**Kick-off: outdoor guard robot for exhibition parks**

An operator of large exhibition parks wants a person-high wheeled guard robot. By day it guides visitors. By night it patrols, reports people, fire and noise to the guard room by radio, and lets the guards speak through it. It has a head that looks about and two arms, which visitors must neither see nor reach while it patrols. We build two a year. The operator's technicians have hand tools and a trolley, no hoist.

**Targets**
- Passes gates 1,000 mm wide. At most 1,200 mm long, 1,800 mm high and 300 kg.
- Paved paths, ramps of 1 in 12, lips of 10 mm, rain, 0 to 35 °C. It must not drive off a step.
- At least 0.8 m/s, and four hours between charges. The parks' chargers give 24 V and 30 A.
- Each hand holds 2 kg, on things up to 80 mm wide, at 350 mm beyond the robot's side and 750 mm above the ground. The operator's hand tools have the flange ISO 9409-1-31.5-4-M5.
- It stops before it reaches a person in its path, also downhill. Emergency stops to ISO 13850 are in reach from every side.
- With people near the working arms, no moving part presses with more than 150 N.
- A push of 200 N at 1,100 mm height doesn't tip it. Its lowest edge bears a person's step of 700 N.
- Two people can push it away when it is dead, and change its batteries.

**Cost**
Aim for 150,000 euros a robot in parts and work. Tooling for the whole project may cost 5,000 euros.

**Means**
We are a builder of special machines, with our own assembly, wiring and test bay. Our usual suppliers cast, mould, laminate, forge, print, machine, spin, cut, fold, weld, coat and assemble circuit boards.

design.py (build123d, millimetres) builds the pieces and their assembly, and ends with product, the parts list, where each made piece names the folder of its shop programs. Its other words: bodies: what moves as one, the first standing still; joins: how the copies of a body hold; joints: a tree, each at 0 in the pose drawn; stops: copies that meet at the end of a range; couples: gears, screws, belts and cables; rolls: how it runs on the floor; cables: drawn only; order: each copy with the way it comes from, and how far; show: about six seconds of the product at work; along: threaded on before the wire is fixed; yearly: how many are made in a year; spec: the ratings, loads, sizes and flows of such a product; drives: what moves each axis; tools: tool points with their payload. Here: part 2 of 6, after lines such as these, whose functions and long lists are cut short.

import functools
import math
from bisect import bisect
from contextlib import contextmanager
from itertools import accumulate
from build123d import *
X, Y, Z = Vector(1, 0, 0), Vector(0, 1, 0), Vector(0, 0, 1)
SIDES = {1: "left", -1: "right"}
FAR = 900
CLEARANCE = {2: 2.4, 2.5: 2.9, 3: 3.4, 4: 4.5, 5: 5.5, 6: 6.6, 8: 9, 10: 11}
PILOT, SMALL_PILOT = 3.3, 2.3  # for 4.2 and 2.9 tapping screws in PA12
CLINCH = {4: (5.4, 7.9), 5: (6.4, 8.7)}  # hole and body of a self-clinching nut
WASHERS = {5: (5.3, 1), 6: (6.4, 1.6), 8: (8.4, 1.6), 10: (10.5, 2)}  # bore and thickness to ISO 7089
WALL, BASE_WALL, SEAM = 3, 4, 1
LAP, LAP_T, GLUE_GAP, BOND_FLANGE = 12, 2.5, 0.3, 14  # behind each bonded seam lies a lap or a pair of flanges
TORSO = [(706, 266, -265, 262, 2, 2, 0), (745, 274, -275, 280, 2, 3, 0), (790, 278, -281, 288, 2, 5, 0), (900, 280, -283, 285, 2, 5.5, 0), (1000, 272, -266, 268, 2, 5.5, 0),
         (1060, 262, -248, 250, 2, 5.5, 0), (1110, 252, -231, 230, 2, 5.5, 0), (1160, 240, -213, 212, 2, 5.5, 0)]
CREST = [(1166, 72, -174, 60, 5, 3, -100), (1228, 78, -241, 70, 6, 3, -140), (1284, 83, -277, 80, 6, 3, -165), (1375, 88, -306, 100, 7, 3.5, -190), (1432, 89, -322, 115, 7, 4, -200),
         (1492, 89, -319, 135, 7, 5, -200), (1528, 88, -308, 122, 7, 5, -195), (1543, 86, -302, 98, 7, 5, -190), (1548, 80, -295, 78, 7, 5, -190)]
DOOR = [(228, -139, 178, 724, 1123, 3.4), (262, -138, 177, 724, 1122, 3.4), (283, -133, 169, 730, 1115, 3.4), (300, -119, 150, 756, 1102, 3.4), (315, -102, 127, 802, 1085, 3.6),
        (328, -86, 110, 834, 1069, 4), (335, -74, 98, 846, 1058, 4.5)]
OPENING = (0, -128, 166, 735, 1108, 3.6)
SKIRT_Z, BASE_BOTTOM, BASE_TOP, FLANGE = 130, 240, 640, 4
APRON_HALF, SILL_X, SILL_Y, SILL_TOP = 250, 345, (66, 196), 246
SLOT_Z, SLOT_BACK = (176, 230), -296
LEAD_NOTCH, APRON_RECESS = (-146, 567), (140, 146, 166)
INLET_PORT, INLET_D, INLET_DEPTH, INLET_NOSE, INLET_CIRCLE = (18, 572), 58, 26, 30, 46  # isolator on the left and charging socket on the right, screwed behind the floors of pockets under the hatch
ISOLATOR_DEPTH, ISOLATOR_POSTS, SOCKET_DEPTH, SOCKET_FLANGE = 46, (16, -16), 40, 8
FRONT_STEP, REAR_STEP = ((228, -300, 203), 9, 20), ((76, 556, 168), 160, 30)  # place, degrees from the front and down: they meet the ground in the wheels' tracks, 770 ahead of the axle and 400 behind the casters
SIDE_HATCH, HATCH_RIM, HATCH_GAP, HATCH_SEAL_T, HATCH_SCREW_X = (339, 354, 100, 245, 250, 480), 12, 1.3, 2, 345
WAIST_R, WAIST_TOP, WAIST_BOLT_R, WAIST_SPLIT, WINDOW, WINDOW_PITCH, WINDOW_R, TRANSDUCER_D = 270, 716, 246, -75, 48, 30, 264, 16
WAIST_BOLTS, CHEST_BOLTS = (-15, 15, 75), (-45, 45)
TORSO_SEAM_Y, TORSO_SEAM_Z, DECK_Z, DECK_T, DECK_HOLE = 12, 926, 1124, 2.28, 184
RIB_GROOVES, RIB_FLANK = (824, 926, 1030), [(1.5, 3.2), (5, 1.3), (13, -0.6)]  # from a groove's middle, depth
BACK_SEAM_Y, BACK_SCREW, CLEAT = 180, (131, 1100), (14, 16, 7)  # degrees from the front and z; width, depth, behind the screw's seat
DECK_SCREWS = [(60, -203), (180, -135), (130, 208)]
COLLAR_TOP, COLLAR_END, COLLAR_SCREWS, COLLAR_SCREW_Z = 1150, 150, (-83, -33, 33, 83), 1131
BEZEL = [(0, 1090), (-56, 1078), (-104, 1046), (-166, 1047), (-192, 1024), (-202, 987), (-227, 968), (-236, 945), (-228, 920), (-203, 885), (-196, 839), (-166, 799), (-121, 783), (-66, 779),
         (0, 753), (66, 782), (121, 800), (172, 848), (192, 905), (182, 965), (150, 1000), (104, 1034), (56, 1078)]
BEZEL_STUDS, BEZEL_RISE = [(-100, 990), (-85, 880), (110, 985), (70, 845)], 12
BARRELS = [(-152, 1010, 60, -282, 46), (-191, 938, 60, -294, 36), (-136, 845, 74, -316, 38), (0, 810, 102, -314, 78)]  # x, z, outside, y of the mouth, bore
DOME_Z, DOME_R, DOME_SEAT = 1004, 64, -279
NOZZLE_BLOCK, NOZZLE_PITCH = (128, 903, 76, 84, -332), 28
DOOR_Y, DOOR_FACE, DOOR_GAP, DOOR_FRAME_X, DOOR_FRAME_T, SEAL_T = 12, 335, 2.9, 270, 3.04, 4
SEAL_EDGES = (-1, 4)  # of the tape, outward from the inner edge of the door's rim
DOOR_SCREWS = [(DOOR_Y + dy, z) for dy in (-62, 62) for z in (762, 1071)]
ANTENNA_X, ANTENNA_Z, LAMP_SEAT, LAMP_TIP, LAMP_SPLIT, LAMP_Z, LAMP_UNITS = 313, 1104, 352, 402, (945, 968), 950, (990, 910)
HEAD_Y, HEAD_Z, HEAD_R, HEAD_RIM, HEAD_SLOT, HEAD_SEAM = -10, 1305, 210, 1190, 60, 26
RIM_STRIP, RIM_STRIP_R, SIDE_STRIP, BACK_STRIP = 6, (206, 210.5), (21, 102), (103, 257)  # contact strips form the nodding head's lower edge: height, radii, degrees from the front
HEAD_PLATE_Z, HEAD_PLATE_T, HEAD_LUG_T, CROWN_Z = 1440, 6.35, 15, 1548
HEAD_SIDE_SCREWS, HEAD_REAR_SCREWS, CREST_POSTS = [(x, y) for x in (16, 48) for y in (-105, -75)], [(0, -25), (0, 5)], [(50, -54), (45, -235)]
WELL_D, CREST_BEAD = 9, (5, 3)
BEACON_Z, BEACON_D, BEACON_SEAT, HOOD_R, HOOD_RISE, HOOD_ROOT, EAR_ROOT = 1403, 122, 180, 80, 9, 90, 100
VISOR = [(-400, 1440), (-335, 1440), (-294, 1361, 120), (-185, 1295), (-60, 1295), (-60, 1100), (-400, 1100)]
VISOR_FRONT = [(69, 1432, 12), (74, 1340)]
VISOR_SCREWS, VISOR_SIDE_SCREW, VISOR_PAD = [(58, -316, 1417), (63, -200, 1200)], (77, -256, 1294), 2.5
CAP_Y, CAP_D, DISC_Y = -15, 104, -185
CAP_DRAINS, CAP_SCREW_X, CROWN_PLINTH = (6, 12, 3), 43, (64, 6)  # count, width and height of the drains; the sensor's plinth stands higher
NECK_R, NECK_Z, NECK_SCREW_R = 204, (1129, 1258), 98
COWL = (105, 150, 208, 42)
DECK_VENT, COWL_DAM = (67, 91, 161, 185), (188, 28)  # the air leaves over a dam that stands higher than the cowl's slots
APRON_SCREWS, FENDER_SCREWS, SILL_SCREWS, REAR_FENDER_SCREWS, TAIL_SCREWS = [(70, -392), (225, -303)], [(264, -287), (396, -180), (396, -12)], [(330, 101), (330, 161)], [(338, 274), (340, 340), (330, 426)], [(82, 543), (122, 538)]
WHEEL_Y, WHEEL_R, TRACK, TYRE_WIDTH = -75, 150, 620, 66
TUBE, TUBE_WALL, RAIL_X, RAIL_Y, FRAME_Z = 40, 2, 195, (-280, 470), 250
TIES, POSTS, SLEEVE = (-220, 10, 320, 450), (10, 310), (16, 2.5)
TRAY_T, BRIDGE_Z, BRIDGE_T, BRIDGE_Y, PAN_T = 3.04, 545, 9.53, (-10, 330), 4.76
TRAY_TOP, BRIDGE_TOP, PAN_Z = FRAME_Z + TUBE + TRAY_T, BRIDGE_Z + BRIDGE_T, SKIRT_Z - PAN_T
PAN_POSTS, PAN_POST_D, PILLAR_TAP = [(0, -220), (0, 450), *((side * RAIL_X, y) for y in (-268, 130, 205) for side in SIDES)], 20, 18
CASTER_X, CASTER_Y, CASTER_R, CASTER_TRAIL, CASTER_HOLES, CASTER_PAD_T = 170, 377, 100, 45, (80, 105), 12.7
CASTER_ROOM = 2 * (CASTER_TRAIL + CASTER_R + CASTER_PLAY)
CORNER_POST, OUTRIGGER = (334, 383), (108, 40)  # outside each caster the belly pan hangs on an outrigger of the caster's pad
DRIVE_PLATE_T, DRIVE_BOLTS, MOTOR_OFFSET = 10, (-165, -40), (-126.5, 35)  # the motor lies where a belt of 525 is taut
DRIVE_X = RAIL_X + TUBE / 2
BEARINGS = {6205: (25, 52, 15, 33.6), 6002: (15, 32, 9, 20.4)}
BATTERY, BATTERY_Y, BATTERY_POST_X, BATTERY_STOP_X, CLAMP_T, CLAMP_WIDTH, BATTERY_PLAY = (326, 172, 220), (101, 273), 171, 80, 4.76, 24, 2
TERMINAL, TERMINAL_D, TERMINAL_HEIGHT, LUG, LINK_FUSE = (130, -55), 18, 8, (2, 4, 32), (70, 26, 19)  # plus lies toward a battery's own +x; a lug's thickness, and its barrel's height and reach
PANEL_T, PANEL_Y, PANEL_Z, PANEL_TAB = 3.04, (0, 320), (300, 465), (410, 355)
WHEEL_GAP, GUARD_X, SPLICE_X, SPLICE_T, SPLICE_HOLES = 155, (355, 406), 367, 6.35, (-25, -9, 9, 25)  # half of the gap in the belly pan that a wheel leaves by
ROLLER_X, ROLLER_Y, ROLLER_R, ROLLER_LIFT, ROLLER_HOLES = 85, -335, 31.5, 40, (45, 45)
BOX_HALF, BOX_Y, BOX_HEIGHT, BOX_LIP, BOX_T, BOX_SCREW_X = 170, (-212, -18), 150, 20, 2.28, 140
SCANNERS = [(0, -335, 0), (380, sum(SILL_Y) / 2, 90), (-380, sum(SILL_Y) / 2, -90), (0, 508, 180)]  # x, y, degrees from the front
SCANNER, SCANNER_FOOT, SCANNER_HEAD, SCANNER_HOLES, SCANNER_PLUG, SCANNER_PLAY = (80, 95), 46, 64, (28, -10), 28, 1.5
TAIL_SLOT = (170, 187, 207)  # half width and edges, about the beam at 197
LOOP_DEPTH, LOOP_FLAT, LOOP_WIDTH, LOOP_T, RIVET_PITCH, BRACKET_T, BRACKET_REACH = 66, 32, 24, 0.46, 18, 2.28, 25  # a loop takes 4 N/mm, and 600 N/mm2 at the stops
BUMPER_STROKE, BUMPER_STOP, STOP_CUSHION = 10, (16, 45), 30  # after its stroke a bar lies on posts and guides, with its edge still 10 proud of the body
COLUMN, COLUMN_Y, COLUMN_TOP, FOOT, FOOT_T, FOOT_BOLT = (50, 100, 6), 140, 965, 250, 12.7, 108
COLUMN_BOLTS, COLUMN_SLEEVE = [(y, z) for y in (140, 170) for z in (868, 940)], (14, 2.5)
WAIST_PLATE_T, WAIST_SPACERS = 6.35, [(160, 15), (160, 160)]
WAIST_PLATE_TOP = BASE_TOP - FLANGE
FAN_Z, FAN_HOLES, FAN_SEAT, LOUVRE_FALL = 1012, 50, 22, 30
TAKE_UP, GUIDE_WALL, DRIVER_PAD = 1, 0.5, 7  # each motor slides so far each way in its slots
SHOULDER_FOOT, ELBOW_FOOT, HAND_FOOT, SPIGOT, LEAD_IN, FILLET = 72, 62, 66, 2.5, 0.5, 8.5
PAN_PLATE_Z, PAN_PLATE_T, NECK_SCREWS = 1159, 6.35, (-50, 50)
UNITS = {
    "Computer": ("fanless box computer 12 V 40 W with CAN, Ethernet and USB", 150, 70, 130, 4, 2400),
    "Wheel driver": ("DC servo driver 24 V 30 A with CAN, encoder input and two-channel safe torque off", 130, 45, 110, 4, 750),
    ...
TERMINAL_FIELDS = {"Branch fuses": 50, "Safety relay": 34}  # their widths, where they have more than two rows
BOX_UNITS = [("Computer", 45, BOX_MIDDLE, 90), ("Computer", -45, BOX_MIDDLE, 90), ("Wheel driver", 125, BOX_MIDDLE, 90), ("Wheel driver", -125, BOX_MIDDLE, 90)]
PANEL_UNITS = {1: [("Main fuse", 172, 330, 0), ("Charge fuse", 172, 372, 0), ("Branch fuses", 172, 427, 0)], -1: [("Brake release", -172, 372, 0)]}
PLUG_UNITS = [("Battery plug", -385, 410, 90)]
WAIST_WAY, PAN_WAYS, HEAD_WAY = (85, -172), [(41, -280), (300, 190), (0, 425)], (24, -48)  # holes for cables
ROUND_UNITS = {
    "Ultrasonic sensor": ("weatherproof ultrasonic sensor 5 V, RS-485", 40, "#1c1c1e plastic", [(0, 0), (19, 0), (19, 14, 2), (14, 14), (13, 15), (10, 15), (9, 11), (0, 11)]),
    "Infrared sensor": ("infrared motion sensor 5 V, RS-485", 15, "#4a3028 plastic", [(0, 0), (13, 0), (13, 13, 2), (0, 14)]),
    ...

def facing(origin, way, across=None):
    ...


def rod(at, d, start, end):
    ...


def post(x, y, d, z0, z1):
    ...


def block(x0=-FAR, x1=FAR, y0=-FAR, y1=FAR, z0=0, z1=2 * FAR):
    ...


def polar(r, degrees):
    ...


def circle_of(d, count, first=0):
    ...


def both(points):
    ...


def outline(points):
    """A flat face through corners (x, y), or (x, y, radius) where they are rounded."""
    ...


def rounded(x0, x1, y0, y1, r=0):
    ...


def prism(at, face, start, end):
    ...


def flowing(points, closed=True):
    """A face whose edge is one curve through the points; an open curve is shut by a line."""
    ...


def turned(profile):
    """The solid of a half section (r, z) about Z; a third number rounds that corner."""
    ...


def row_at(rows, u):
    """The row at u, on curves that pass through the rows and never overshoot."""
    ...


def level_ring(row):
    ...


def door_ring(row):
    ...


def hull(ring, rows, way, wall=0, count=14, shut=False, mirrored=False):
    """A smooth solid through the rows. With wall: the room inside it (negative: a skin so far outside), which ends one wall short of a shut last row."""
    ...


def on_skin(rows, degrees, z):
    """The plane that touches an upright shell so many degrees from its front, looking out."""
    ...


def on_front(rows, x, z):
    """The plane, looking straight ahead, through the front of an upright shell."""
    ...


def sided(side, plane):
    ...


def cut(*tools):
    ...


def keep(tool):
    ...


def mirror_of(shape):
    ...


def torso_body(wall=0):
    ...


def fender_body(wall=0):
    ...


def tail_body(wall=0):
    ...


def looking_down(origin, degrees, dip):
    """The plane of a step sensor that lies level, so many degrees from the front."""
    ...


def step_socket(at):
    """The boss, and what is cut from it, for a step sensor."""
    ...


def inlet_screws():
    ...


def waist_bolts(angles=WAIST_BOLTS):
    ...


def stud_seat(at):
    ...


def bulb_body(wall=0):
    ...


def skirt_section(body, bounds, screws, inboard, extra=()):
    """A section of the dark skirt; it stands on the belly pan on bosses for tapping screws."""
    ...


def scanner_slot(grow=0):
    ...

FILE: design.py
def step_sockets(sizes):
    """Bosses and cuts of a left and a right step sensor."""
    left, right = (step_socket(sided(side, looking_down(*sizes))) for side in SIDES)
    return left[0] + right[0], left[1] + right[1]


def make_apron():
    (half, low, high), r = APRON_RECESS, SCANNER[0] / 2 + SCANNER_PLAY
    bosses, pockets = step_sockets(FRONT_STEP)
    with BuildPart() as apron:
        add(skirt_section(fender_body, dict(x0=-APRON_HALF, x1=APRON_HALF), both(APRON_SCREWS), block(y0=SLOT_BACK + 20), [scanner_slot(BASE_WALL), *bosses]))
        cut(scanner_slot())
        cut(prism(Plane.XY, rounded(-r, r, SCANNERS[0][1] - r, SLOT_BACK + 40, 6), SKIRT_Z - 1, SKIRT_Z + SCANNER[1] + SCANNER_PLAY), *pockets)
        cut(prism(Plane.XZ, rounded(-half, half, low, high, 3), 350, 450).cut(fender_body(1.5)))
    return apron.part


@functools.cache
def make_front_fender_left():
    with BuildPart() as fender:
        add(skirt_section(fender_body, dict(x0=APRON_HALF + SEAM, y1=SILL_Y[0] - SEAM), FENDER_SCREWS, block(x1=338, y0=-255, z1=BASE_BOTTOM), [scanner_slot(BASE_WALL)]))
        cut(scanner_slot(), rod(facing((0, WHEEL_Y, WHEEL_R), X), 2 * WHEEL_R + 14, 240, 350))
    return fender.part


def make_front_fender_right():
    return mirror_of(make_front_fender_left())


@functools.cache
def make_rear_fender_left():
    x0, _, y0, y1, z0, z1 = SIDE_HATCH
    with BuildPart() as fender:
        add(skirt_section(tail_body, dict(x0=APRON_HALF + SEAM, y0=SILL_Y[1] + SEAM), REAR_FENDER_SCREWS, block(x1=328, y1=400, z1=BASE_BOTTOM)))
        cut(prism(Plane.YZ, rounded(y0 - SEAM, y1 + SEAM, z0 - SEAM, z1 + SEAM, 12 + SEAM), x0 - 30, FAR), bulb_body(-SEAM))
    return fender.part


def make_rear_fender_right():
    return mirror_of(make_rear_fender_left())


def make_tail_skirt():
    """With the rear scanner's slot"""
    (half, low, high), (bosses, pockets) = TAIL_SLOT, step_sockets(REAR_STEP)
    with BuildPart() as skirt:
        add(skirt_section(tail_body, dict(x0=-APRON_HALF, x1=APRON_HALF), both(TAIL_SCREWS), block(y1=440), bosses))
        cut(prism(Plane.XZ, rounded(-half, half, low, high, 6), -600, -480))
        cut(*pockets)
    return skirt.part


def make_sill():
    """About the middle of its length, at its foot; the side scanner stands in its niche."""
    bosses = [(x - SILL_X, y - sum(SILL_Y) / 2) for x, y in SILL_SCREWS]
    half, roof = SCANNER[0] / 2 + SCANNER_PLAY, SCANNER[1] + SCANNER_PLAY
    back = SCANNERS[1][0] - half - SILL_X
    length, height = SILL_Y[1] - SILL_Y[0], SILL_TOP - SKIRT_Z
    with BuildPart() as sill:
        with BuildSketch(Plane.XZ):
            add(outline([(2, 0), (7.5, 0), (7, height - 45, 6), (16, height - 34, 10), (15, height - 4, 12), (-4, height), (-4, height - 4), (11, height - 7, 8), (12, height - 32, 6), (2, height - 43, 8)]))
        extrude(amount=length / 2, both=True)
        with BuildSketch(Plane.XZ):
            add(outline([(back - WALL, 0), (5, 0), (5, height - 43), (13, height - 32), (13, roof + WALL), (back - WALL, roof + WALL)]))
        extrude(amount=half + WALL, both=True)
        with BuildSketch():
            with Locations(bosses):
                Circle(7)
        extrude(amount=18)
        cut(block(back, FAR, -half, half, -1, roof), *(post(x, y, PILOT, 0, 14) for x, y in bosses))
        cut(rod(facing((back, 0, SCANNER_PLUG), X), 16, -WALL - 1, 1))  # the scanner's plug
    return sill.part


# ======================================================================== Waist and torso shells
def window_planes(half=False):
    angles = range(WAIST_SPLIT + WINDOW_PITCH // 2, WAIST_SPLIT + (180 if half else 360), WINDOW_PITCH)
    return [facing((*polar(WINDOW_R, a - 90), (BASE_TOP + WAIST_TOP) / 2 - 2), (*polar(1, a - 90), 0)) for a in angles]


def make_waist_band():
    with BuildPart() as band:
        with BuildSketch(Plane.XZ):
            add(outline([(WAIST_R - WALL, BASE_TOP), (WAIST_R, BASE_TOP), (WAIST_R + 1, BASE_TOP + 8, 10), (WAIST_R + 1, WAIST_TOP, 3), (WAIST_BOLT_R - 12, WAIST_TOP), (WAIST_BOLT_R - 12, WAIST_TOP - FLANGE), (WAIST_R - WALL, WAIST_TOP - FLANGE)]))
        revolve(axis=Axis.Z)
        keep(Rot(0, 0, WAIST_SPLIT - 90) * block(y0=SEAM / 2))
        bolts, chest = waist_bolts()[:len(WAIST_BOLTS)], waist_bolts(CHEST_BOLTS)[:len(CHEST_BOLTS)]
        add([post(x, y, 18, BASE_TOP, WAIST_TOP - 1) for x, y in bolts] + [post(x, y, 14, WAIST_TOP - 18, WAIST_TOP - 1) for x, y in chest])
        add([prism(at, rounded(-WINDOW / 2 - 3, WINDOW / 2 + 3, -WINDOW / 2 - 3, WINDOW / 2 + 3), -4, 4.5) for at in window_planes(True)])
        cut(*(prism(at, rounded(-WINDOW / 2 - 0.3, WINDOW / 2 + 0.3, -WINDOW / 2 - 0.3, WINDOW / 2 + 0.3), 0, 12) for at in window_planes(True)))
        cut(*(rod(at, TRANSDUCER_D + 0.4, -8, 2) for at in window_planes(True)))
        cut(*(post(x, y, 11, BASE_TOP + 10, WAIST_TOP + 1) for x, y in bolts))
        cut(*(post(x, y, CLEARANCE[5], BASE_TOP, BASE_TOP + 11) for x, y in bolts), *(post(x, y, PILOT, WAIST_TOP - 14, WAIST_TOP + 1) for x, y in chest))
    with BuildPart() as squared:
        add(band.part, rotation=(0, 0, 90 - WAIST_SPLIT))
    return squared.part


def make_waist_window():
    with BuildPart() as pane:
        with BuildSketch():
            RectangleRounded(WINDOW, WINDOW, 2)
            Circle(TRANSDUCER_D / 2 + 0.2, mode=Mode.SUBTRACT)
        extrude(amount=3)
    return pane.part


def door_prism(row, side):
    ring = door_ring(row)
    face = Face(Wire([Edge.make_spline(ring, periodic=True, parameters=list(range(len(ring) + 1)))]))
    return Solid.extrude(Pos(side * 150 - row[0], 0, 0) * face, X * side * 200)


def collar_screw_planes():
    planes = [on_skin(TORSO, a, COLLAR_SCREW_Z).origin for a in COLLAR_SCREWS]
    return [facing(p, (p.X, p.Y, 0)) for p in planes]


def fan_planes():
    return [facing((side * 85, row_at(TORSO, FAN_Z)[3] - FAN_SEAT, FAN_Z), Y) for side in SIDES]


def torso_slice(levels, ruled=False):
    """A short solid that follows the torso through levels (z, depth under its skin)."""
    rings = []
    for z, depth in levels:
        _, half, front, back, *fullness = row_at(TORSO, z)
        ring = level_ring((z, half - depth, front + depth, back - depth, *fullness))
        rings.append(Wire([Edge.make_spline(ring, periodic=True, parameters=list(range(len(ring) + 1)))]))
    return Solid.make_loft(rings, ruled)


def rib_groove(z):
    """Between two of the chest's ribs, whose edges roll into it; it ends at the doors' edges, short of their seals."""
    reach = RIB_FLANK[-1][0]
    levels = [(z - dz, sunk) for dz, sunk in RIB_FLANK[::-1]] + [(z + dz, sunk) for dz, sunk in RIB_FLANK]
    return block(y1=-100, z0=z - reach + 0.5, z1=z + reach - 0.5).cut(*(door_prism(DOOR[1], side) for side in SIDES)).cut(torso_slice(levels, ruled=True))


def back_screw_planes():
    at = on_skin(TORSO, *BACK_SCREW)
    return [sided(side, facing(at.origin, (at.z_dir.X, at.z_dir.Y, 0)).offset(-6)) for side in SIDES]


def deck_screws():
    _, depth, behind = CLEAT
    return both(DECK_SCREWS) + [tuple(at.offset(-behind - depth / 2).origin)[:2] for at in back_screw_planes()]


def make_deck_cleat():
    """Ties a corner of the back to the deck; about the seat of the back's screw"""
    (width, depth, behind), top = CLEAT, DECK_Z - BACK_SCREW[1]
    with BuildPart() as cleat:
        with BuildSketch(Plane.XY.offset(-behind)):
            add(outline([(-width / 2, -8, 5), (width / 2, -8, 5), (width / 2, top), (-width / 2, top)]))
            Circle(PILOT / 2, mode=Mode.SUBTRACT)
        extrude(amount=-depth)
        cut(rod(facing((0, top, -behind - depth / 2), Y), PILOT, -15, 0))
    return cleat.part


def torso_section(front, upper, fittings=()):
    """A quarter of the torso's shell: a flange at the waist, a lap at its bonded seam, and lugs under the deck."""
    z0, z1 = (TORSO_SEAM_Z, DECK_Z) if upper else (WAIST_TOP, TORSO_SEAM_Z)
    bounds = dict(y1=TORSO_SEAM_Y - SEAM / 2) if front else dict(y0=TORSO_SEAM_Y + SEAM / 2)
    lugs = [(x, y) for x, y in both(DECK_SCREWS) if (y < 0) == front] * upper
    bosses = [boss for pair in fittings for boss in pair[0]] + [post(x, y, 14, DECK_Z - 18, DECK_Z + 5) for x, y in lugs]
    bosses += [post(x * 1.06, y * 1.06, 50, DECK_Z - FLANGE, DECK_Z + 5) for x, y in lugs]
    wall = WALL + 2 * front
    room = torso_body(wall) & block(z0=WAIST_TOP + FLANGE)
    with BuildPart() as section:
        add(torso_body())
        keep(block(**bounds, z0=z0, z1=z1))
        cut(room.cut(*bosses) if bosses else room)
        if not upper:
            for depth, low, high in ((wall - 1, z1 - LAP, z1 - 1), (wall + GLUE_GAP, z1 - 1, z1 + LAP)):
                add((torso_body(depth) & block(**bounds, z0=low, z1=high)).cut(torso_body(wall + GLUE_GAP + LAP_T)))
        cut(*(door_prism(OPENING, side) for side in SIDES))
        if front:
            cut(*(rib_groove(z) for z in RIB_GROOVES if z0 <= z <= z1))
        else:
            cut(*block(y0=BACK_SEAM_Y, y1=BACK_SEAM_Y + 2, z0=WAIST_TOP + 10, z1=DECK_Z + 5).cut(torso_body(1)).solids())
        if upper:
            cut(*(post(x, y, PILOT, DECK_Z - 15, DECK_Z + 1) for x, y in lugs))
        else:
            cut(post(0, 0, 2 * WAIST_BOLT_R - 22, z0 - 1, z0 + 6), *(post(x, y, CLEARANCE[4], z0 - 1, z0 + 5) for x, y in waist_bolts(CHEST_BOLTS)))
            cut(*(post(x, y, 11, z0 - 1, z0 + 5) for x, y in waist_bolts()))  # a key frees the base's shells through these
        for _, tools in fittings:
            cut(*tools)
    return section.part


def chest_fittings(upper):
    studs = [stud_seat(on_front(TORSO, x, z)) for x, z in BEZEL_STUDS if (z > TORSO_SEAM_Z) == upper]
    ways = [(x, z) for x, z, *_ in [*BARRELS, (0, DOME_Z), NOZZLE_BLOCK] if (z > TORSO_SEAM_Z) == upper or abs(z - TORSO_SEAM_Z) < 2 * LAP]
    shelves = [post(at.origin.X, at.origin.Y, 64, DECK_Z - FLANGE, DECK_Z + 5) for at in collar_screw_planes()] * upper  # they floor the deck's notches
    return studs + [(shelves, [rod(on_front(TORSO, x, z), 18, -30, 30) for x, z in ways])]


def make_chest_lower():
    return torso_section(True, False, chest_fittings(False))


def make_chest_upper():
    with BuildPart() as chest:
        add(torso_section(True, True, chest_fittings(True)))
        add([prism(at, rounded(-7, 7, -16, top), -17, out) for at in collar_screw_planes() for top, out in ((7, -3.5), (DECK_Z - COLLAR_SCREW_Z - 1, 2))])
        cut(*(rod(at, PILOT, -15, 0) for at in collar_screw_planes()))
    return chest.part


def make_back_lower():
    return torso_section(False, False)


def make_back_upper():
    """With a louvred seat for each fan; the louvres fall outward, and the lowest drains the seat"""
    mouths = [slot_face(6, 18, y=v) for v in range(-18, 19, 9)] + [slot_face(6, 6, y=-27)]
    louvres = lambda at: [Solid.extrude(at.offset(3) * mouth, Vector(0, *polar(45, -LOUVRE_FALL))) for mouth in mouths]
    pilots = lambda at: [rod(at.shift_origin(at.from_local_coords((s * FAN_HOLES / 2, s * FAN_HOLES / 2))), PILOT, -1, 11) for s in SIDES]
    seats = [([rod(at, 14, -CLEAT[2], 15)], [rod(at, CLEARANCE[4], -CLEAT[2] - 1, 1), rod(at, 9, 0, 15)]) for at in back_screw_planes()]
    return torso_section(False, True, seats + [([prism(at, rounded(-33, 33, -50, 33, 5), 0, 40)], [rod(at, 56, -1, 6), *louvres(at), *pilots(at)]) for at in fan_planes()])


@functools.cache
def make_collar_left():
    with BuildPart() as collar:
        add(torso_body(-5))
        keep(prism(Plane.YZ, outline([(-260, 1110), (-90, 1110), (-40, 1124), (COLLAR_END, 1124), (COLLAR_END, 1131), (-50, COLLAR_TOP), (-260, COLLAR_TOP)]), 0, 300))
        cut(torso_body(-0.8) & block(z1=DECK_Z + DECK_T + 0.5))
        cut(torso_body(9))
        for at, well in zip(collar_screw_planes()[2:], (13, 9)):
            cut(prism(at, rounded(-7.5, 7.5, -14, 7.5), -20, -3.5), rod(at, CLEARANCE[4], -8, 12), rod(at, well, 2, 12))
    return collar.part


def make_collar_right():
    return mirror_of(make_collar_left())


def make_bezel():
    studs = [on_front(TORSO, x, z) for x, z in BEZEL_STUDS]
    ahead = lambda x, y, z: facing((x, y, z), -Y)
    x, z, width, height, mouth = NOZZLE_BLOCK
    nozzles, dome = ahead(x, mouth, z), ahead(0, DOME_SEAT, DOME_Z)
    with BuildPart() as bezel:
        add(torso_body(-BEZEL_RISE))
        keep(prism(Plane.XZ, flowing(BEZEL), 100, 400))
        for x, z, d, y, _ in BARRELS:
            add(ahead(x, y, z) * turned([(0, -125), (d / 2 + 5, -125), (d / 2 - 2, 0, 6), (0, 0)]))
        add(dome * turned([(0, -50), (DOME_R + 20, -50), (DOME_R + 18, 10, 9), (0, 10)]))
        add(facing((0, DOME_SEAT + 10, 893), Z) * turned([(0, 0), (55, 0, 8), (55, 58), (0, 58)]))
        add(prism(nozzles, rounded(-width / 2, width / 2, -height / 2, height / 2, 14), -115, 0))
        cut(torso_body(-0.8).cut(*(rod(at, 10, -17, 30) for at in studs)))
        cut(*(rod(ahead(x, y, z), bore + 0.4, -14, 5) for x, z, _, y, bore in BARRELS))
        cut(*(rod(ahead(x, y, z), bore - 12, -130, 0) for x, z, _, y, bore in BARRELS))
        cut(rod(dome, 2 * DOME_R + 1, 0, DOME_R), rod(dome, 70, -60, 1))
        cut(prism(nozzles, rounded(-width / 2 + 6, width / 2 - 6, -height / 2 + 6, height / 2 - 6, 8), -125, -16))
        cut(*(rod(at, 20.4, -17, 1) for at in nozzle_planes()), *(rod(at, PILOT, -18, -4) for at in studs))
    return bezel.part


def nozzle_planes():
    x, z, _, _, mouth = NOZZLE_BLOCK
    return [facing((x + u * NOZZLE_PITCH / 2, mouth, z + v * NOZZLE_PITCH / 2), -Y) for u in SIDES for v in SIDES]


def make_camera_dome():
    with BuildPart() as dome:
        Sphere(DOME_R, arc_size1=0, align=(Align.CENTER, Align.CENTER, Align.MIN))
        Sphere(DOME_R - 2.5, mode=Mode.SUBTRACT)
    return dome.part


def make_rain_ring():
    """Stands round the deck's hole inside the neck skirt"""
    with BuildPart() as ring:
        with BuildSketch():
            Circle(DECK_HOLE / 2 + WALL)
            Circle(DECK_HOLE / 2, mode=Mode.SUBTRACT)
        extrude(amount=10)
    return ring.part


def make_deck_cowl():
    half, y0, y1, height = COWL
    dam = COWL_DAM[0] - (y0 + y1) / 2
    with BuildPart() as cowl:
        with BuildSketch():
            RectangleRounded(2 * half, y1 - y0, 20)
        extrude(amount=height)
        fillet(cowl.edges().group_by(Axis.Z)[-1], 12)
        with BuildSketch():
            RectangleRounded(2 * half - 12, y1 - y0 - 12, 14)
        extrude(amount=height - 7, mode=Mode.SUBTRACT)
        cut(*(prism(Plane.XZ, rounded(-70, 70, z - 2, z + 2, 2), -y1, 0) for z in (12, 22)))  # air outlet
        add(block(4 - half, half - 4, dam, dam + WALL, 0, COWL_DAM[1]))
        cut(*(rod(facing((side * 50, dam + WALL, 0), Y), 6, 0, 30) for side in SIDES))  # drains
    return cowl.part


# ======================================================================== Doors
@functools.cache
def make_door_left():
    seats = [facing((DOOR_FRAME_X + DOOR_FRAME_T, y, z), X) for y, z in DOOR_SCREWS]
    mast = facing((ANTENNA_X, DOOR_Y, ANTENNA_Z), Z)
    with BuildPart() as door:
        add(hull(door_ring, DOOR, X, count=14))
        add(mast * turned([(0, -38), (15, -38), (10, 0, 2), (0, 0)]))
        cut(hull(door_ring, DOOR, X, BASE_WALL, count=14, shut=True).cut(*(rod(at, 37, 0, 70) for at in seats)))
        cut(torso_body(-DOOR_GAP).cut(*(rod(at, 38, -1, 70) for at in seats)))
        cut(block(x1=DOOR[0][0] + 2), *(rod(at, 31, 6, 70) for at in seats))
        cut(*(rod(at, CLEARANCE[5], -1, 8) for at in seats), rod(mast, 8.4, -15, 1), rod(mast, 18, -50, -14), *(rod(facing((DOOR_FACE, DOOR_Y, z), X), 14, -8, 2) for z in LAMP_UNITS))
    return door.part


def make_door_right():
    return mirror_of(make_door_left())


@functools.cache
def make_door_seal_left():
    """Soft foam tape on the door's rim, at its free thickness; the shut door squeezes it by 28%"""
    rim, (inner, outer) = make_door_left().edges().sort_by(SortBy.LENGTH)[-1], SEAL_EDGES
    stations, middle = [(rim @ (k / 48), X.cross(rim % (k / 48)).normalized()) for k in range(48)], rim.center(CenterOf.MASS)

    def edge(out, rise):
        ring = [p + across * (out * math.copysign(1, across.dot(p - middle))) for p, across in stations]
        points = [max((hit for hit, _ in torso_body(-rise).find_intersection_points(Axis(p, X))), key=lambda hit: hit.X) for p in ring]
        return Edge.make_spline(points, periodic=True, parameters=list(range(len(points) + 1)))

    edges = [edge(inner, DOOR_GAP - SEAL_T), edge(outer, DOOR_GAP - SEAL_T), edge(outer, DOOR_GAP), edge(inner, DOOR_GAP)]
    return one_piece(Solid(Shell([Face.make_surface_from_curves(a, b) for a, b in zip(edges, edges[1:] + edges[:1])])).fix())


def make_door_seal_right():
    return mirror_of(make_door_seal_left())


def lamp_loft(sections):
    """Rounded rectangles (x, half width, bottom, top, radius), about the door's face and the lamp's middle."""
    return Solid.make_loft([(Plane.XY.offset(x - DOOR_FACE) * rounded(-half, half, z0 - LAMP_Z, z1 - LAMP_Z, r)).outer_wire() for x, half, z0, z1, r in sections], ruled=True)


def make_lamp_frame():
    with BuildPart() as frame:
        add(lamp_loft([(DOOR_FACE, 79, 849, 1056, 34), (LAMP_SEAT - 5, 73, 856, 1051, 30), (LAMP_SEAT, 60, 868, 1042, 20)]))
        cut(lamp_loft([(DOOR_FACE - 1, 68, 860, 1045, 26), (LAMP_SEAT - 4, 60, 868, 1040, 20)]))
        cut(*(post(0, z - LAMP_Z, 10, 0, 30) for z in LAMP_UNITS))
    return frame.part


def make_amber_lens():
    root, tip = LAMP_SPLIT
    with BuildPart() as lens:
        add(lamp_loft([(LAMP_SEAT, 52, root, 1036, 6), (LAMP_TIP, 22, tip, 1014, 5)]))
        cut(lamp_loft([(LAMP_SEAT, 49, root + 3, 1033, 4), (LAMP_TIP - 3, 21, tip + 2, 1012, 3)]))
    return lens.part


def make_lamp_hood():
    root, tip = LAMP_SPLIT
    with BuildPart() as hood:
        add(lamp_loft([(LAMP_SEAT, 52, 874, root - 0.5, 6), (LAMP_TIP - 2, 23, 920, tip - 1.5, 5)]))
        cut(lamp_loft([(LAMP_SEAT, 49, 878, root - 3.5, 4), (LAMP_TIP - 5, 22, 921, tip - 6, 3)]))
    return hood.part


# ======================================================================== Head shells
def head_ball(r=HEAD_R):
    return Pos(0, HEAD_Y, HEAD_Z) * Rot(0, 0, 90) * Solid.make_sphere(r)


@functools.cache
def crest_body(wall=0):
    return hull(level_ring, CREST, Z, wall, count=18, shut=True)


def visor_screw_planes():
    return [facing(at, -Y) for at in both(VISOR_SCREWS)]


def visor_side_planes():
    return [sided(side, facing(VISOR_SIDE_SCREW, X)) for side in SIDES]


def visor_window():
    front = outline(VISOR_FRONT + [(-x, *rest) for x, *rest in VISOR_FRONT[::-1]])
    return prism(Plane.YZ, outline(VISOR), -120, 120).fuse(prism(Plane.XZ, front, 280, 390))


@functools.cache
def make_head_side_left():
    ear, ledge, chin = facing((0, 0, BEACON_Z), X), HEAD_PLATE_Z + HEAD_PLATE_T, visor_screw_planes()[2]
    hood = rod(facing((0, 0, BEACON_Z + HOOD_RISE), X), 2 * HOOD_R, HOOD_ROOT, 330) & prism(Plane.XZ, outline([(80, 1340), (186, 1350), (215, 1400, 60), (294, 1468, 30), (316, 1486, 5), (314, 1510), (80, 1510)]), -100, 100)
    (tip, front), (_, back) = HEAD_SIDE_SCREWS[0], HEAD_SIDE_SCREWS[-1]
    lug = lambda reach: block(tip - 10, reach, front - 12, back + 12, ledge, ledge + HEAD_LUG_T)
    webs = [block(HEAD_SLOT + 2, HEAD_R, y - 2, y + 2, BEACON_Z, CROWN_Z) for y in (front - 10, back + 10)]
    with BuildPart() as side:
        add(head_ball())
        keep(block(x0=HEAD_SLOT, y1=HEAD_SEAM, z0=HEAD_RIM).fuse(lug(HEAD_SLOT + 1), rod(ear, 2 * HOOD_R + 24, EAR_ROOT, 300)))
        add(hood)
        cut(head_ball(HEAD_R - WALL).cut(lug(HEAD_R), *webs, rod(ear, BEACON_D + 10, BEACON_SEAT - 4, 260) & head_ball(HEAD_R)))
        add(rod(ear, BEACON_D + 8, BEACON_SEAT - 4, BEACON_SEAT))
        add(rod(ear, BEACON_D + 8, 100, BEACON_SEAT).cut(head_ball(HEAD_R - 1)))
        add(rod(chin, 8, -30, -VISOR_PAD).cut(head_ball(HEAD_R - 1)))
        cut(rod(chin, SMALL_PILOT, -12, 0))
        cut(rod(ear, BEACON_D + 1, BEACON_SEAT, 400), rod(ear, 30, 120, 200), *(post(x, y, CLEARANCE[4], ledge - 1, ledge + HEAD_LUG_T + 1) for x, y in HEAD_SIDE_SCREWS))
    return side.part


def make_head_side_right():
    return mirror_of(make_head_side_left())


def make_head_back():
    ledge = HEAD_PLATE_Z + HEAD_PLATE_T
    with BuildPart() as back:
        add(head_ball())
        keep(block(y0=HEAD_SEAM + SEAM, z0=HEAD_RIM, z1=1506))
        cut(head_ball(HEAD_R - WALL), *(rod(facing((0, 0, BEACON_Z), X * side), 2 * HOOD_R + 26, EAR_ROOT - SEAM, 300) for side in SIDES))
        cut(*(rod(facing((0, 0, BEACON_Z + HOOD_RISE), X * side), 2 * (HOOD_R + SEAM), HOOD_ROOT - SEAM, EAR_ROOT) for side in SIDES))
        lug, web = block(-19, 19, HEAD_REAR_SCREWS[0][1] - 10, HEAD_R, ledge, ledge + HEAD_LUG_T), block(-2, 2, HEAD_SEAM + 4, HEAD_R, BEACON_Z, 1500)
        add(lug.fuse(web) & head_ball(HEAD_R - 1))
        cut(*(post(x, y, CLEARANCE[4], ledge - 1, ledge + HEAD_LUG_T + 1) for x, y in HEAD_REAR_SCREWS))
    return back.part


def make_crest():
    ledge, posts = HEAD_PLATE_Z + HEAD_PLATE_T, both(CREST_POSTS)
    with BuildPart() as crest:
        add(crest_body())
        add(crest_body(-CREST_BEAD[0]) & head_ball(HEAD_R + CREST_BEAD[1]) & block(y1=-50))
        cut(crest_body(WALL))
        cut(visor_window(), block(y0=-100, z1=1400))
        for at in visor_screw_planes()[:2]:
            add([prism(at, rounded(-5, 5, -5, 26, 2), -13, -VISOR_PAD), prism(at, rounded(-5, 5, 17, 26, 2), -VISOR_PAD, 4)])
            cut(rod(at, SMALL_PILOT, -14, 0))
        for at in visor_side_planes():
            add([prism(at, rounded(-5, 5, -5, 62, 2), -10, -VISOR_PAD), prism(at, rounded(-5, 5, 50, 62, 2), -VISOR_PAD, 8)])
            cut(rod(at, SMALL_PILOT, -11, 0))
        cut(head_ball(HEAD_R + 0.6))
        add(post(0, CAP_Y, CROWN_PLINTH[0], CROWN_Z - 1, CROWN_Z + CROWN_PLINTH[1]))
        cut(*(post(side * CAP_SCREW_X, CAP_Y, CLEARANCE[3], CROWN_Z - 6, CROWN_Z + 1) for side in SIDES))
        add([post(x, y, 15, ledge, CROWN_Z - 1) for x, y in posts])
        cut(*(post(x, y, WELL_D, ledge + 6, CROWN_Z + 1) for x, y in posts), *(post(0, y, 14, CROWN_Z - 6, CROWN_Z + 10) for y in (CAP_Y - 15, DISC_Y)))
        cut(*(post(x, y, CLEARANCE[4], ledge - 1, ledge + 7) for x, y in posts))
    return crest.part

def make_visor():
    seats = visor_screw_planes() + visor_side_planes()
    with BuildPart() as visor:
        add(crest_body())
        cut(crest_body(WALL).cut(*(rod(at, 11, -VISOR_PAD, 15) for at in seats)))
        keep(visor_window())
        cut(head_ball(HEAD_R + 0.6), block(z1=HEAD_RIM))
        for at in seats:
            cut(rod(at, CLEARANCE[3], -VISOR_PAD - 1, 1), rod(at, 6.5, 0, 20), rod(at, 9, -30, -VISOR_PAD))
    return visor.part


def rim_strip(start, end):
    """About the head's centre, from +x onward."""
    inner, outer = RIM_STRIP_R
    with BuildPart() as strip:
        with BuildSketch(Plane.XZ):
            Circle(outer)
            Circle(inner, mode=Mode.SUBTRACT)
            add(rounded(0, outer, HEAD_RIM - HEAD_Z - RIM_STRIP, HEAD_RIM - HEAD_Z), mode=Mode.INTERSECT)
        revolve(axis=Axis.Z, revolution_arc=end - start)
    return strip.part


def make_side_strip():
    return rim_strip(*SIDE_STRIP)


def make_back_strip():
    return rim_strip(*BACK_STRIP)


def make_visor_strip():
    with BuildPart() as strip:
        add(crest_body())
        cut(crest_body(WALL))
        keep(block(y1=-100, z0=HEAD_RIM - RIM_STRIP, z1=HEAD_RIM))
        cut(head_ball(HEAD_R + SEAM))
    return strip.part


def make_crown_plate():
    with BuildPart() as plate:
        with BuildSketch():
            add(rounded(-62, 62, -80, 112, 20))
            Circle(7, mode=Mode.SUBTRACT)
            with Locations([(x, y - DISC_Y) for x, y in both(CREST_POSTS[1:])]):
                Circle(WELL_D / 2, mode=Mode.SUBTRACT)
        extrude(amount=3)
    return plate.part


def make_crown_cap():
    r, (drains, width, height) = CAP_D / 2, CAP_DRAINS
    rows = ((10, polar(1, 15), r - 5, 22), (8, polar(1, 52), r - 18, 40))
    knobs = [facing((*polar(out, a), z), (*polar(lean, a), rise)) for count, (lean, rise), out, z in rows for a in range(0, 360, 360 // count)]
    with BuildPart() as cap:
        add(turned([(0, 0), (r, 0), (r, 52, 38), (0, 52)]))
        add([at * turned([(0, 0), (7, 0), (6, 9, 2), (0, 9)]) for at in knobs])
        cut(turned([(0, 0), (r - 4, 0), (r - 4, 48, 34), (0, 48)]))
        cut(*(rod(at, 6, -6, 10) for at in knobs))  # sound inlets
        add([post(side * CAP_SCREW_X, 0, 12, 0, 12) for side in SIDES])  # bedded in sealant and screwed from inside the crest
        cut(*(post(side * CAP_SCREW_X, 0, SMALL_PILOT, 0, 9) for side in SIDES))
        with BuildSketch():
            with PolarLocations(r - 2, drains, 180 / drains):
                Rectangle(10, width)
        extrude(amount=height, mode=Mode.SUBTRACT)
    return cap.part


def make_neck_skirt():
    """One half, about the head's centre."""
    ledge = PAN_PLATE_Z + PAN_PLATE_T - HEAD_Z
    with BuildPart() as skirt:
        Sphere(NECK_R)
        keep(block(x0=SEAM / 2, z0=NECK_Z[0] - HEAD_Z, z1=NECK_Z[1] - HEAD_Z))
        cut(Solid.make_sphere(NECK_R - WALL).cut(block(z0=ledge, z1=ledge + FLANGE)))
        cut(post(0, 0, 2 * NECK_SCREW_R - 16, ledge - 1, ledge + 6), *(post(*polar(NECK_SCREW_R, a), CLEARANCE[4], ledge - 1, ledge + 6) for a in NECK_SCREWS))
    return skirt.part


# ======================================================================== Standard parts
CAP_HEADS = {2: 3.8, 2.5: 4.5, 3: 5.5, 4: 7, 5: 8.5, 6: 10, 8: 13, 10: 16}
KEYS = {2: 1.5, 2.5: 2, 3: 2.5, 4: 3, 5: 4, 6: 5, 8: 6, 10: 8}
COUNTERBORE = {2.5: 5, 3: 6.2, 4: 7.6, 5: 9.2}


def one_piece(*solids, less=()):
    with BuildPart() as piece:
        add(list(solids))
        if less:
            cut(*less)
    return piece.part


def hexagon(flats, z0, z1):
    return prism(Plane.XY, outline(circle_of(flats / math.cos(math.pi / 6), 6)), z0, z1)


def make_cap_screw(d, length):
    return one_piece(post(0, 0, d, -length, 0), post(0, 0, CAP_HEADS[d], 0, d), less=[hexagon(KEYS[d], 0.45 * d, d)])


def make_button_screw(d, length):
    return one_piece(turned([(0, -length), (d / 2, -length), (d / 2, 0), (0.95 * d, 0), (0.95 * d, 0.1 * d), (0.4 * d, 0.55 * d), (0, 0.55 * d)]), less=[hexagon(0.62 * d, 0.15 * d, d)])


def make_set_screw(d, length):
    return one_piece(post(0, 0, d, -length, 0), less=[hexagon(d / 2, -0.4 * length, 0)])


def make_tapping_screw(d, length):
    return one_piece(turned([(0, -length), (0.1 * d, -length), (d / 2, 0.8 * d - length), (d / 2, 0), (0.95 * d, 0), (0.95 * d, 0.48 * d), (0.62 * d, 0.83 * d), (0, 0.83 * d)]))


def make_nut(d):
    return one_piece(hexagon(1.625 * d, 0, 0.85 * d), less=[post(0, 0, d, 0, d)])


def make_lock_nut(d):
    flats, height, top, collar = {8: (13, 6.8, 9.2, 11.4), 10: (16, 8.4, 11.4, 14)}[d]
    return one_piece(hexagon(flats, 0, height), post(0, 0, collar, height, top), less=[post(0, 0, d, 0, top)])


def make_clinch_nut(d):
    shank, body = CLINCH[d]
    return one_piece(post(0, 0, shank, -0.9, 0), post(0, 0, body, 0, 2), less=[post(0, 0, d, -1, 2)])


def make_washer(d):
    bore, thickness = WASHERS[d]
    return one_piece(post(0, 0, 2 * d, 0, thickness), less=[post(0, 0, bore, 0, thickness)])


def make_dowel(d, length):
    return one_piece(turned([(0, 0), (0.4 * d, 0), (d / 2, 0.1 * d), (d / 2, length - 0.1 * d), (0.4 * d, length), (0, length)]))


def make_rivet(d, grip):
    return one_piece(turned([(0, -grip - 0.6 * d), (0.5 * d, -grip - 0.45 * d), (0.875 * d, -grip), (d / 2, -grip), (d / 2, 0), (0.875 * d, 0), (0.5 * d, 0.45 * d), (0, 0.6 * d)]))


def make_standoff(length):
    return one_piece(post(0, 0, 4.2, 0, length), less=[post(0, 0, 3, 0, length)])


def make_inner_ring(size):
    bore, _, width, race = BEARINGS[size]
    return one_piece(post(0, 0, race, 0, width), less=[post(0, 0, bore, 0, width)])


def make_outer_ring(size):
    _, outside, width, race = BEARINGS[size]
    r, lip = race / 2 + 0.05, outside * 0.42
    return one_piece(turned([(r, 0.3), (lip, 0.3), (lip, 0), (outside / 2, 0), (outside / 2, width), (lip, width), (lip, width - 0.3), (r, width - 0.3)]))


def make_round_unit(name):
    return one_piece(turned(ROUND_UNITS[name][3]))


def make_microphone():
    """With its pierced face."""
    return one_piece(make_round_unit("Microphone"), less=drilled(Plane.XY.offset(20), [(0, 0), *circle_of(9, 6), *circle_of(18, 12)], 2.5, 3))


def make_isolator():
    """From the face that lies on the back of its panel."""
    back = facing((0, 0, -ISOLATOR_DEPTH - TERMINAL_HEIGHT), -Z)
    return one_piece(post(0, 0, INLET_D, -ISOLATOR_DEPTH, 0), post(0, 0, INLET_NOSE, 0, 10), prism(Plane.XY, rounded(-4, 4, -14, 14, 3), 10, 26), *(post(0, v, TERMINAL_D, back.origin.Z, 0) for v in ISOLATOR_POSTS),
                     less=[*drilled(Plane.XY, inlet_screws(), 4, SOCKET_FLANGE), *drilled(back, [(0, v) for v in ISOLATOR_POSTS], 6, 12)])


def make_charging_socket():
    """From the face that lies on the back of its panel."""
    r, nose = INLET_D / 2, INLET_NOSE / 2
    body = turned([(0, -SOCKET_DEPTH), (18, -SOCKET_DEPTH), (18, -SOCKET_FLANGE), (r, -SOCKET_FLANGE), (r, 0), (nose, 0), (nose, 20), (nose - 3, 20), (nose - 3, 0), (0, 0)])
    return one_piece(body, less=drilled(Plane.XY, inlet_screws(), 4, SOCKET_FLANGE))


def unit_holes(units):
    """Each (x, y, screw) of the ears of boxed units."""
    return [(x + dx, y + dy, UNITS[name][4]) for name, x, y, turn in units for dx, dy in (polar(side * (UNITS[name][1] / 2 + 5.5), turn) for side in SIDES)]


def make_unit(name):
    """A boxed unit with two ears and a raised connector block on top."""
    _, length, width, height, screw, _ = UNITS[name]
    field = TERMINAL_FIELDS.get(name, 16) / 2
    with BuildPart() as unit:
        with BuildSketch():
            RectangleRounded(length + 21, min(width, 30), 4)
            with Locations([(x, y) for x, y, _ in unit_holes([(name, 0, 0, 0)])]):
                Circle(CLEARANCE[screw] / 2, mode=Mode.SUBTRACT)
        extrude(amount=2)
        with BuildSketch():
            RectangleRounded(length, width, 3)
        extrude(amount=height - 5)
        add(prism(Plane.XY, rounded(-0.4 * length, 0.4 * length, -field, field, 1), height - 5, height))
        if name == "Head camera":
            add(rod(facing((0, width / 2, 20), Y), 28, 0, 22))
        if name == "Brake release":
            add(rod(facing((0, width / 2 - 8, 15), (0, 3, 2)), 12, 0, 70))
    return unit.part


def flatted(d, z0, z1):
    """A round with a flat a tenth of its diameter deep, toward +x."""
    return post(0, 0, d, z0, z1) & block(x1=0.4 * d, z0=-FAR)


def pulley(d, bore, width, flanges=1):
    """A toothed pulley at its belt's diameter. Of each pair the motor's has two flanges, and the belt slides onto the other from its open side."""
    return one_piece(post(0, 0, d, 0, width), *(post(0, 0, d + 3, z, z + 1) for z in (-1, width)[:flanges]), less=[bore])


def belt(pulleys, centres, width, thickness=1.2):
    loop = lambda grow: prism(Plane.XY, two_rounds(*(d / 2 + grow for d in pulleys), centres), 0, width)
    return one_piece(loop(thickness), less=[loop(0.02)])


def plate(face, thickness, holes=(), windows=()):
    """A flat piece from its outline, its holes (x, y, d) and its windows."""
    with BuildPart() as piece:
        with BuildSketch():
            add(face)
            for window in windows:
                add(window, mode=Mode.SUBTRACT)
            for d in sorted({hole[2] for hole in holes}):
                with Locations([(x, y) for x, y, size in holes if size == d]):
                    Circle(d / 2, mode=Mode.SUBTRACT)
        extrude(amount=thickness)
    return piece.part


def sized(points, d):
    return [(x, y, d) for x, y in points]


def clinched(holes):
    return [(x, y, CLINCH[d][0]) for x, y, d in holes]


def grid_of(dx, dy, x=0, y=0):
    return [(x + u * dx / 2, y + v * dy / 2) for u in SIDES for v in SIDES]


def disc(d, x=0, y=0):
    return Face(Wire.make_circle(d / 2, Plane((x, y, 0))))


def seat(at, d, depth):
    """A bore that goes down from the plane, with its lead-in."""
    return at * turned([(0, -depth), (d / 2, -depth), (d / 2, -LEAD_IN), (d / 2 + LEAD_IN, 0), (0, 0)])


def spigot(at, d):
    r = d / 2 - 0.02
    return at * turned([(0, 0), (r, 0), (r, SPIGOT - LEAD_IN), (r - LEAD_IN, SPIGOT), (0, SPIGOT)])


def slot_face(width, travel, x=0, y=0):
    return rounded(x - width / 2 - travel, x + width / 2 + travel, y - width / 2, y + width / 2, width / 2)


def slots(at, points, width, start, end, travel=TAKE_UP):
    """Slots along the plane's x, in which a motor slides to tension its belt: place, width, travel each way, and both ends along z."""
    return [(at.shift_origin(at.from_local_coords(p)), width, travel, start, end) for p in points]


def slotted(sizes):
    return [prism(at, slot_face(width, travel), start, end) for at, width, travel, start, end in sizes]


def drilled(at, points, d, depth, bore=None):
    """Holes that go down from the plane; bore: diameter and depth of their counterbores."""
    spots = [at.shift_origin(at.from_local_coords(p)) for p in points]
    return [rod(p, d, -depth, 0).fuse(rod(p, bore[0], -bore[1], 0)) if bore else rod(p, d, -depth, 0) for p in spots]


# ======================================================================== Chassis
def square_tube(length, holes=()):
    with BuildPart() as tube:
        with BuildSketch(Plane.YZ):
            RectangleRounded(TUBE, TUBE, 2 * TUBE_WALL)
            RectangleRounded(TUBE - 2 * TUBE_WALL, TUBE - 2 * TUBE_WALL, TUBE_WALL, mode=Mode.SUBTRACT)
        extrude(amount=length)
        for x, d in holes:
            cut(rod(facing((x, 0, 0), Y), d, -TUBE, TUBE))
    return tube.part


def make_rail():
    return square_tube(RAIL_Y[1] - RAIL_Y[0], [(y - RAIL_Y[0], SLEEVE[0]) for y in DRIVE_BOLTS])


def round_tube(d, wall, length):
    with BuildPart() as sleeve:
        with BuildSketch():
            Circle(d / 2)
            Circle(d / 2 - wall, mode=Mode.SUBTRACT)
        extrude(amount=length)
    return sleeve.part


def make_crush_sleeve():
    """Welded through a tube, so that bolts don't flatten it."""
    return round_tube(*SLEEVE, TUBE)


def make_column_sleeve():
    return round_tube(*COLUMN_SLEEVE, COLUMN[0])


def make_tie():
    return square_tube(2 * RAIL_X - TUBE, [(RAIL_X - TUBE / 2, 5)])


def make_upright():
    return square_tube(BRIDGE_Z - FRAME_Z - TUBE, [(120, 5)])


def pillar(d, length, screws):
    """A round spacer, tapped at one end or both."""
    r, c = d / 2, LEAD_IN
    with BuildPart() as piece:
        with BuildSketch(Plane.XZ):
            add(outline([(0, 0), (r - c, 0), (r, c), (r, length - c), (r - c, length), (0, length)]))
        revolve(axis=Axis.Z)
        cut(*(post(0, 0, 6, z0, z1) for z0, z1 in ((0, PILLAR_TAP), (length - PILLAR_TAP, length))[:screws]))
    return piece.part


def make_pan_post():
    return pillar(PAN_POST_D, FRAME_Z - SKIRT_Z, 1)


def make_waist_spacer():
    return pillar(16, WAIST_PLATE_TOP - WAIST_PLATE_T - BRIDGE_TOP, 2)


def make_caster_pad():
    return plate(rounded(-58, 80, -75, 75, 8), CASTER_PAD_T, sized(grid_of(*CASTER_HOLES), 8))


def make_outrigger():
    """From its post inward."""
    length, half = OUTRIGGER[0], OUTRIGGER[1] / 2
    return plate(outline([(-length, -half, 3), (11, -half, 14), (11, half, 14), (-length, half, 3)]), CASTER_PAD_T)


def make_corner_post():
    return pillar(16, FRAME_Z - 2 * CASTER_PAD_T - SKIRT_Z, 1)


def battery_posts():
    return [(side * BATTERY_POST_X, y) for y in BATTERY_Y for side in SIDES]


def battery_stops():
    return [y + side * (BATTERY[1] + CLAMP_WIDTH + 0.4) / 2 for y, side in zip(BATTERY_Y, (-1, 1))]


def make_battery_post():
    return pillar(12, BATTERY[2] + BATTERY_PLAY, 1)


def make_tray():
    half, inner = RAIL_X + 8, RAIL_X - TUBE / 2 - 7
    notches = [(x, y + dy) for y in POSTS for x, dy in ((half, -27), (inner, -27), (inner, 27), (half, 27))]
    side = [(half, TIES[0] - 8, 6), *notches[:4], (half, POSTS[1] - 25), (inner, POSTS[1] - 25), (inner, 385, 6)]
    return plate(outline(side + [(-x, *rest) for x, *rest in side[::-1]]), TRAY_T, clinched(unit_holes(BOX_UNITS) + both([(BATTERY_STOP_X, battery_stops()[1], 5)])))


def foot_bolts():
    return [(x, y) for x in (-FOOT_BOLT, 0, FOOT_BOLT) for y in (-FOOT_BOLT, 0, FOOT_BOLT) if x or y]


def foot_dowels():
    return [(side * FOOT_BOLT, side * FOOT_BOLT / 2) for side in SIDES]


def make_bridge():
    holes = [(x, COLUMN_Y + y, 8) for x, y in foot_bolts() + foot_dowels()] + sized(both(WAIST_SPACERS), CLEARANCE[6]) + sized(battery_posts(), 20)
    (front, back), inner = BRIDGE_Y, RAIL_X - TUBE / 2 - 4
    side = [(inner - 12, front + 12, 8), (inner, front, 4), (DRIVE_X, front, 4), (DRIVE_X, back, 4)]
    return plate(outline(side + [(-x, *rest) for x, *rest in side[::-1]]), BRIDGE_T, holes, [rounded(-80, 80, COLUMN_Y - 80, COLUMN_Y + 80, 20)])


def bracket_screws(at):
    return [at.from_local_coords((side * RIVET_PITCH / 2, LOOP_DEPTH - BRACKET_REACH, 0)) for side in SIDES]


def pan_ways():
    front, flank, rear = PAN_WAYS
    return [front, *both([flank]), rear]


def pan_holes():
    """Those of the belly pan and of the two wheel guards that close its sides."""
    screws = both(APRON_SCREWS + FENDER_SCREWS + SILL_SCREWS + REAR_FENDER_SCREWS + TAIL_SCREWS) + [(p.X, p.Y) for at in scanner_planes() for p in scanner_screws(at)]
    holes = sized(screws, CLEARANCE[4]) + sized(PAN_POSTS + both([CORNER_POST]), CLEARANCE[6]) + sized(both([(CASTER_X, CASTER_Y)]), CASTER_ROOM)
    holes += [(p.X, p.Y, 4) for at in loop_planes() for p in bracket_screws(at)] + [(p.X, p.Y, 5) for at in guide_planes() for p in guide_screws(at)]
    return holes + sized(pan_ways(), 16) + sized(both(splice_screws()), 5) + sized(both(grid_of(*ROLLER_HOLES, ROLLER_X, ROLLER_Y)), 6)


def splice_screws():
    return [(SPLICE_X, WHEEL_Y + end * WHEEL_GAP + y) for end in SIDES for y in SPLICE_HOLES]


def make_belly_pan():
    front, back = WHEEL_Y - WHEEL_GAP, WHEEL_Y + WHEEL_GAP
    side = [(130, -406, 200), (250, -306, 80), (GUARD_X[1], -284, 50), (GUARD_X[1], back - 10), (420, back + 14, 20), (420, 174, 10), (366, 182), (366, 276), (378, 286, 6), (378, 420), (350, 420),
            (346, 440, 90), (250, 540, 120), (90, 553)]
    face = outline(side + [(-x, *rest) for x, *rest in side[::-1]])
    ears = [facing((at.origin.X, at.origin.Y, 0), Z, at.x_dir) * rounded(-12, 12, -12, 65, 10) for at in stop_planes() if at.origin.Y > BRIDGE_Y[1]]
    ears += [facing((at.origin.X, at.origin.Y, 0), Z, at.x_dir) * rounded(-39, 39, BUMPER_STROKE, 75, 6) for at in guide_planes() if at.origin.Y > BRIDGE_Y[1]]
    well = [(130, -135, 10), (205, -135), (205, -250, 8), (280, -250, 8), (280, front), (FAR, front), (FAR, back), (268, back, 8), (268, 0), (130, 0, 10)]
    return plate(face + ears, PAN_T, pan_holes(), [outline([(s * x, *rest) for x, *rest in well]) for s in SIDES])


def make_wheel_guard():
    """Closes the belly pan outside a wheel, and comes off with the fender when that wheel is changed."""
    half = WHEEL_GAP - 0.5
    return plate(rounded(*GUARD_X, -half, half, 2), PAN_T, [(x, y - WHEEL_Y, d) for x, y, d in pan_holes() if x > GUARD_X[0] and abs(y - WHEEL_Y) < half])


def make_guard_splice():
    return plate(rounded(-11, 11, SPLICE_HOLES[0] - 8, SPLICE_HOLES[-1] + 8, 4), SPLICE_T, [(0, y, CLEARANCE[5]) for y in SPLICE_HOLES])


def make_roller_fork():
    """From the face that it is bolted by, downward."""
    axle = ROLLER_R + ROLLER_LIFT - PAN_Z
    leg = outline([(-14, -3), (14, -3), (14, axle - 14, 13), (-14, axle - 14, 13)])
    return one_piece(prism(Plane.XY, rounded(-30, 30, -30, 30, 6), -3, 0), prism(Plane.YZ, leg, 17, 20), prism(Plane.YZ, leg, -20, -17), rod(facing((0, 0, axle), X), 12, -23, 23),
                     less=[post(x, y, CLEARANCE[6], -3, 0) for x, y in grid_of(*ROLLER_HOLES)])


def make_roller():
    return one_piece(turned([(6.03, -16.9), (12, -16.9), (12, -15), (ROLLER_R, -15, 5), (ROLLER_R, 15, 5), (12, 15), (12, 16.9), (6.03, 16.9)]))


def make_service_panel():
    """Behind a side hatch; x is the robot's y, and y its height."""
    (front, back), (low, high), (end, step_z) = PANEL_Y, PANEL_Z, PANEL_TAB
    return plate(outline([(front, low, 5), (back, low, 5), (back, step_z, 5), (end, step_z, 5), (end, high, 5), (front, high, 5)]), PANEL_T, [(abs(y), z, d) for y, z, d in unit_holes(PANEL_UNITS[1] + PLUG_UNITS)])


def make_battery():
    length, width, height = BATTERY
    with BuildPart() as battery:
        with BuildSketch():
            RectangleRounded(length, width, 8)
        extrude(amount=height)
        add([post(x, y, TERMINAL_D, height, height + TERMINAL_HEIGHT) for x, y in both([TERMINAL])])
        cut(*drilled(Plane.XY.offset(height + TERMINAL_HEIGHT), both([TERMINAL]), 6, 12))
    return battery.part


def make_battery_lug():
    t, rise, reach = LUG
    return one_piece(prism(Plane.XY, two_rounds(8, 4.5, 14), 0, t), rod(facing((0, 0, rise), X), 10, 13, reach), less=[post(0, 0, 6.4, 0, t)])


def make_terminal_boot():
    """Pushed over a battery's post and its lug; from the post's top."""
    _, rise, reach = LUG
    return one_piece(turned([(0, -TERMINAL_HEIGHT), (12, -TERMINAL_HEIGHT), (12, 10, 4), (0, 10)]), rod(facing((0, 0, rise), X), 13.5, 8, reach - 1),
                     less=[post(0, 0, TERMINAL_D, -TERMINAL_HEIGHT, 7), rod(facing((0, 0, rise), X), 10.4, 8, reach), block(0, reach, -5.6, 5.6, -TERMINAL_HEIGHT, rise), block(0, 13, -7.5, 7.5, -TERMINAL_HEIGHT, rise - 1)])


def make_link_fuse():
    length, width, height = LINK_FUSE
    return one_piece(prism(Plane.XY, rounded(-length / 2, length / 2, -width / 2, width / 2, 5), 0, height))


def make_battery_clamp():
    """Lies along the batteries' edge, and they slide out under it."""
    half = (BATTERY_Y[1] - BATTERY_Y[0]) / 2
    return plate(rounded(-CLAMP_WIDTH, 10, -half - 10, half + 10, 3), CLAMP_T, [(0, side * half, CLEARANCE[6]) for side in SIDES])


def make_battery_pad():
    """At its free thickness; the batteries squeeze it by a third."""
    half = (BATTERY_Y[1] - BATTERY_Y[0]) / 2
    return plate(rounded(1 - CLAMP_WIDTH, -9, -half - 8, half + 8, 1), BATTERY_PLAY + 1)


def make_post_sleeve():
    """Takes up the scatter of the batteries' length."""
    return turned([(5.75, 0), (8, 0), (8, 200), (5.75, 200)])


def stop_bar(windows=()):
    return plate(rounded(-BATTERY_STOP_X - 10, BATTERY_STOP_X + 10, -CLAMP_WIDTH / 2, CLAMP_WIDTH / 2, 3), CLAMP_T, windows=windows)


def make_battery_buffer():
    return stop_bar()


def make_battery_stop():
    """Its slots take up 3 each way on the two batteries' width."""
    r = CLEARANCE[5] / 2
    return stop_bar([rounded(x - r, x + r, -r - 3, r + 3, r) for x in (-BATTERY_STOP_X, BATTERY_STOP_X)])


def folded(points, thickness):
    """The section of a bent sheet along the corners of one face; the metal lies to the left, and inside radii are one thickness."""
    path = [Vector(*p) for p in points]
    ways = [(b - a).normalized() for a, b in zip(path, path[1:])]
    near, far = [points[0]], [tuple(path[0] + Z.cross(ways[0]) * thickness)[:2]]
    for p, a, b in zip(path[1:], ways, ways[1:]):
        left = a.cross(b).Z > 0
        near.append((p.X, p.Y, thickness * (2 if left else 1)))
        far.append((*tuple(p + Z.cross(a + b) * thickness)[:2], thickness * (1 if left else 2)))
    return outline(near + [points[-1], tuple(path[-1] + Z.cross(ways[-1]) * thickness)[:2]] + far[::-1])


def box_screws():
    return grid_of(2 * BOX_SCREW_X, BOX_Y[1] - BOX_Y[0] + BOX_LIP + 4)
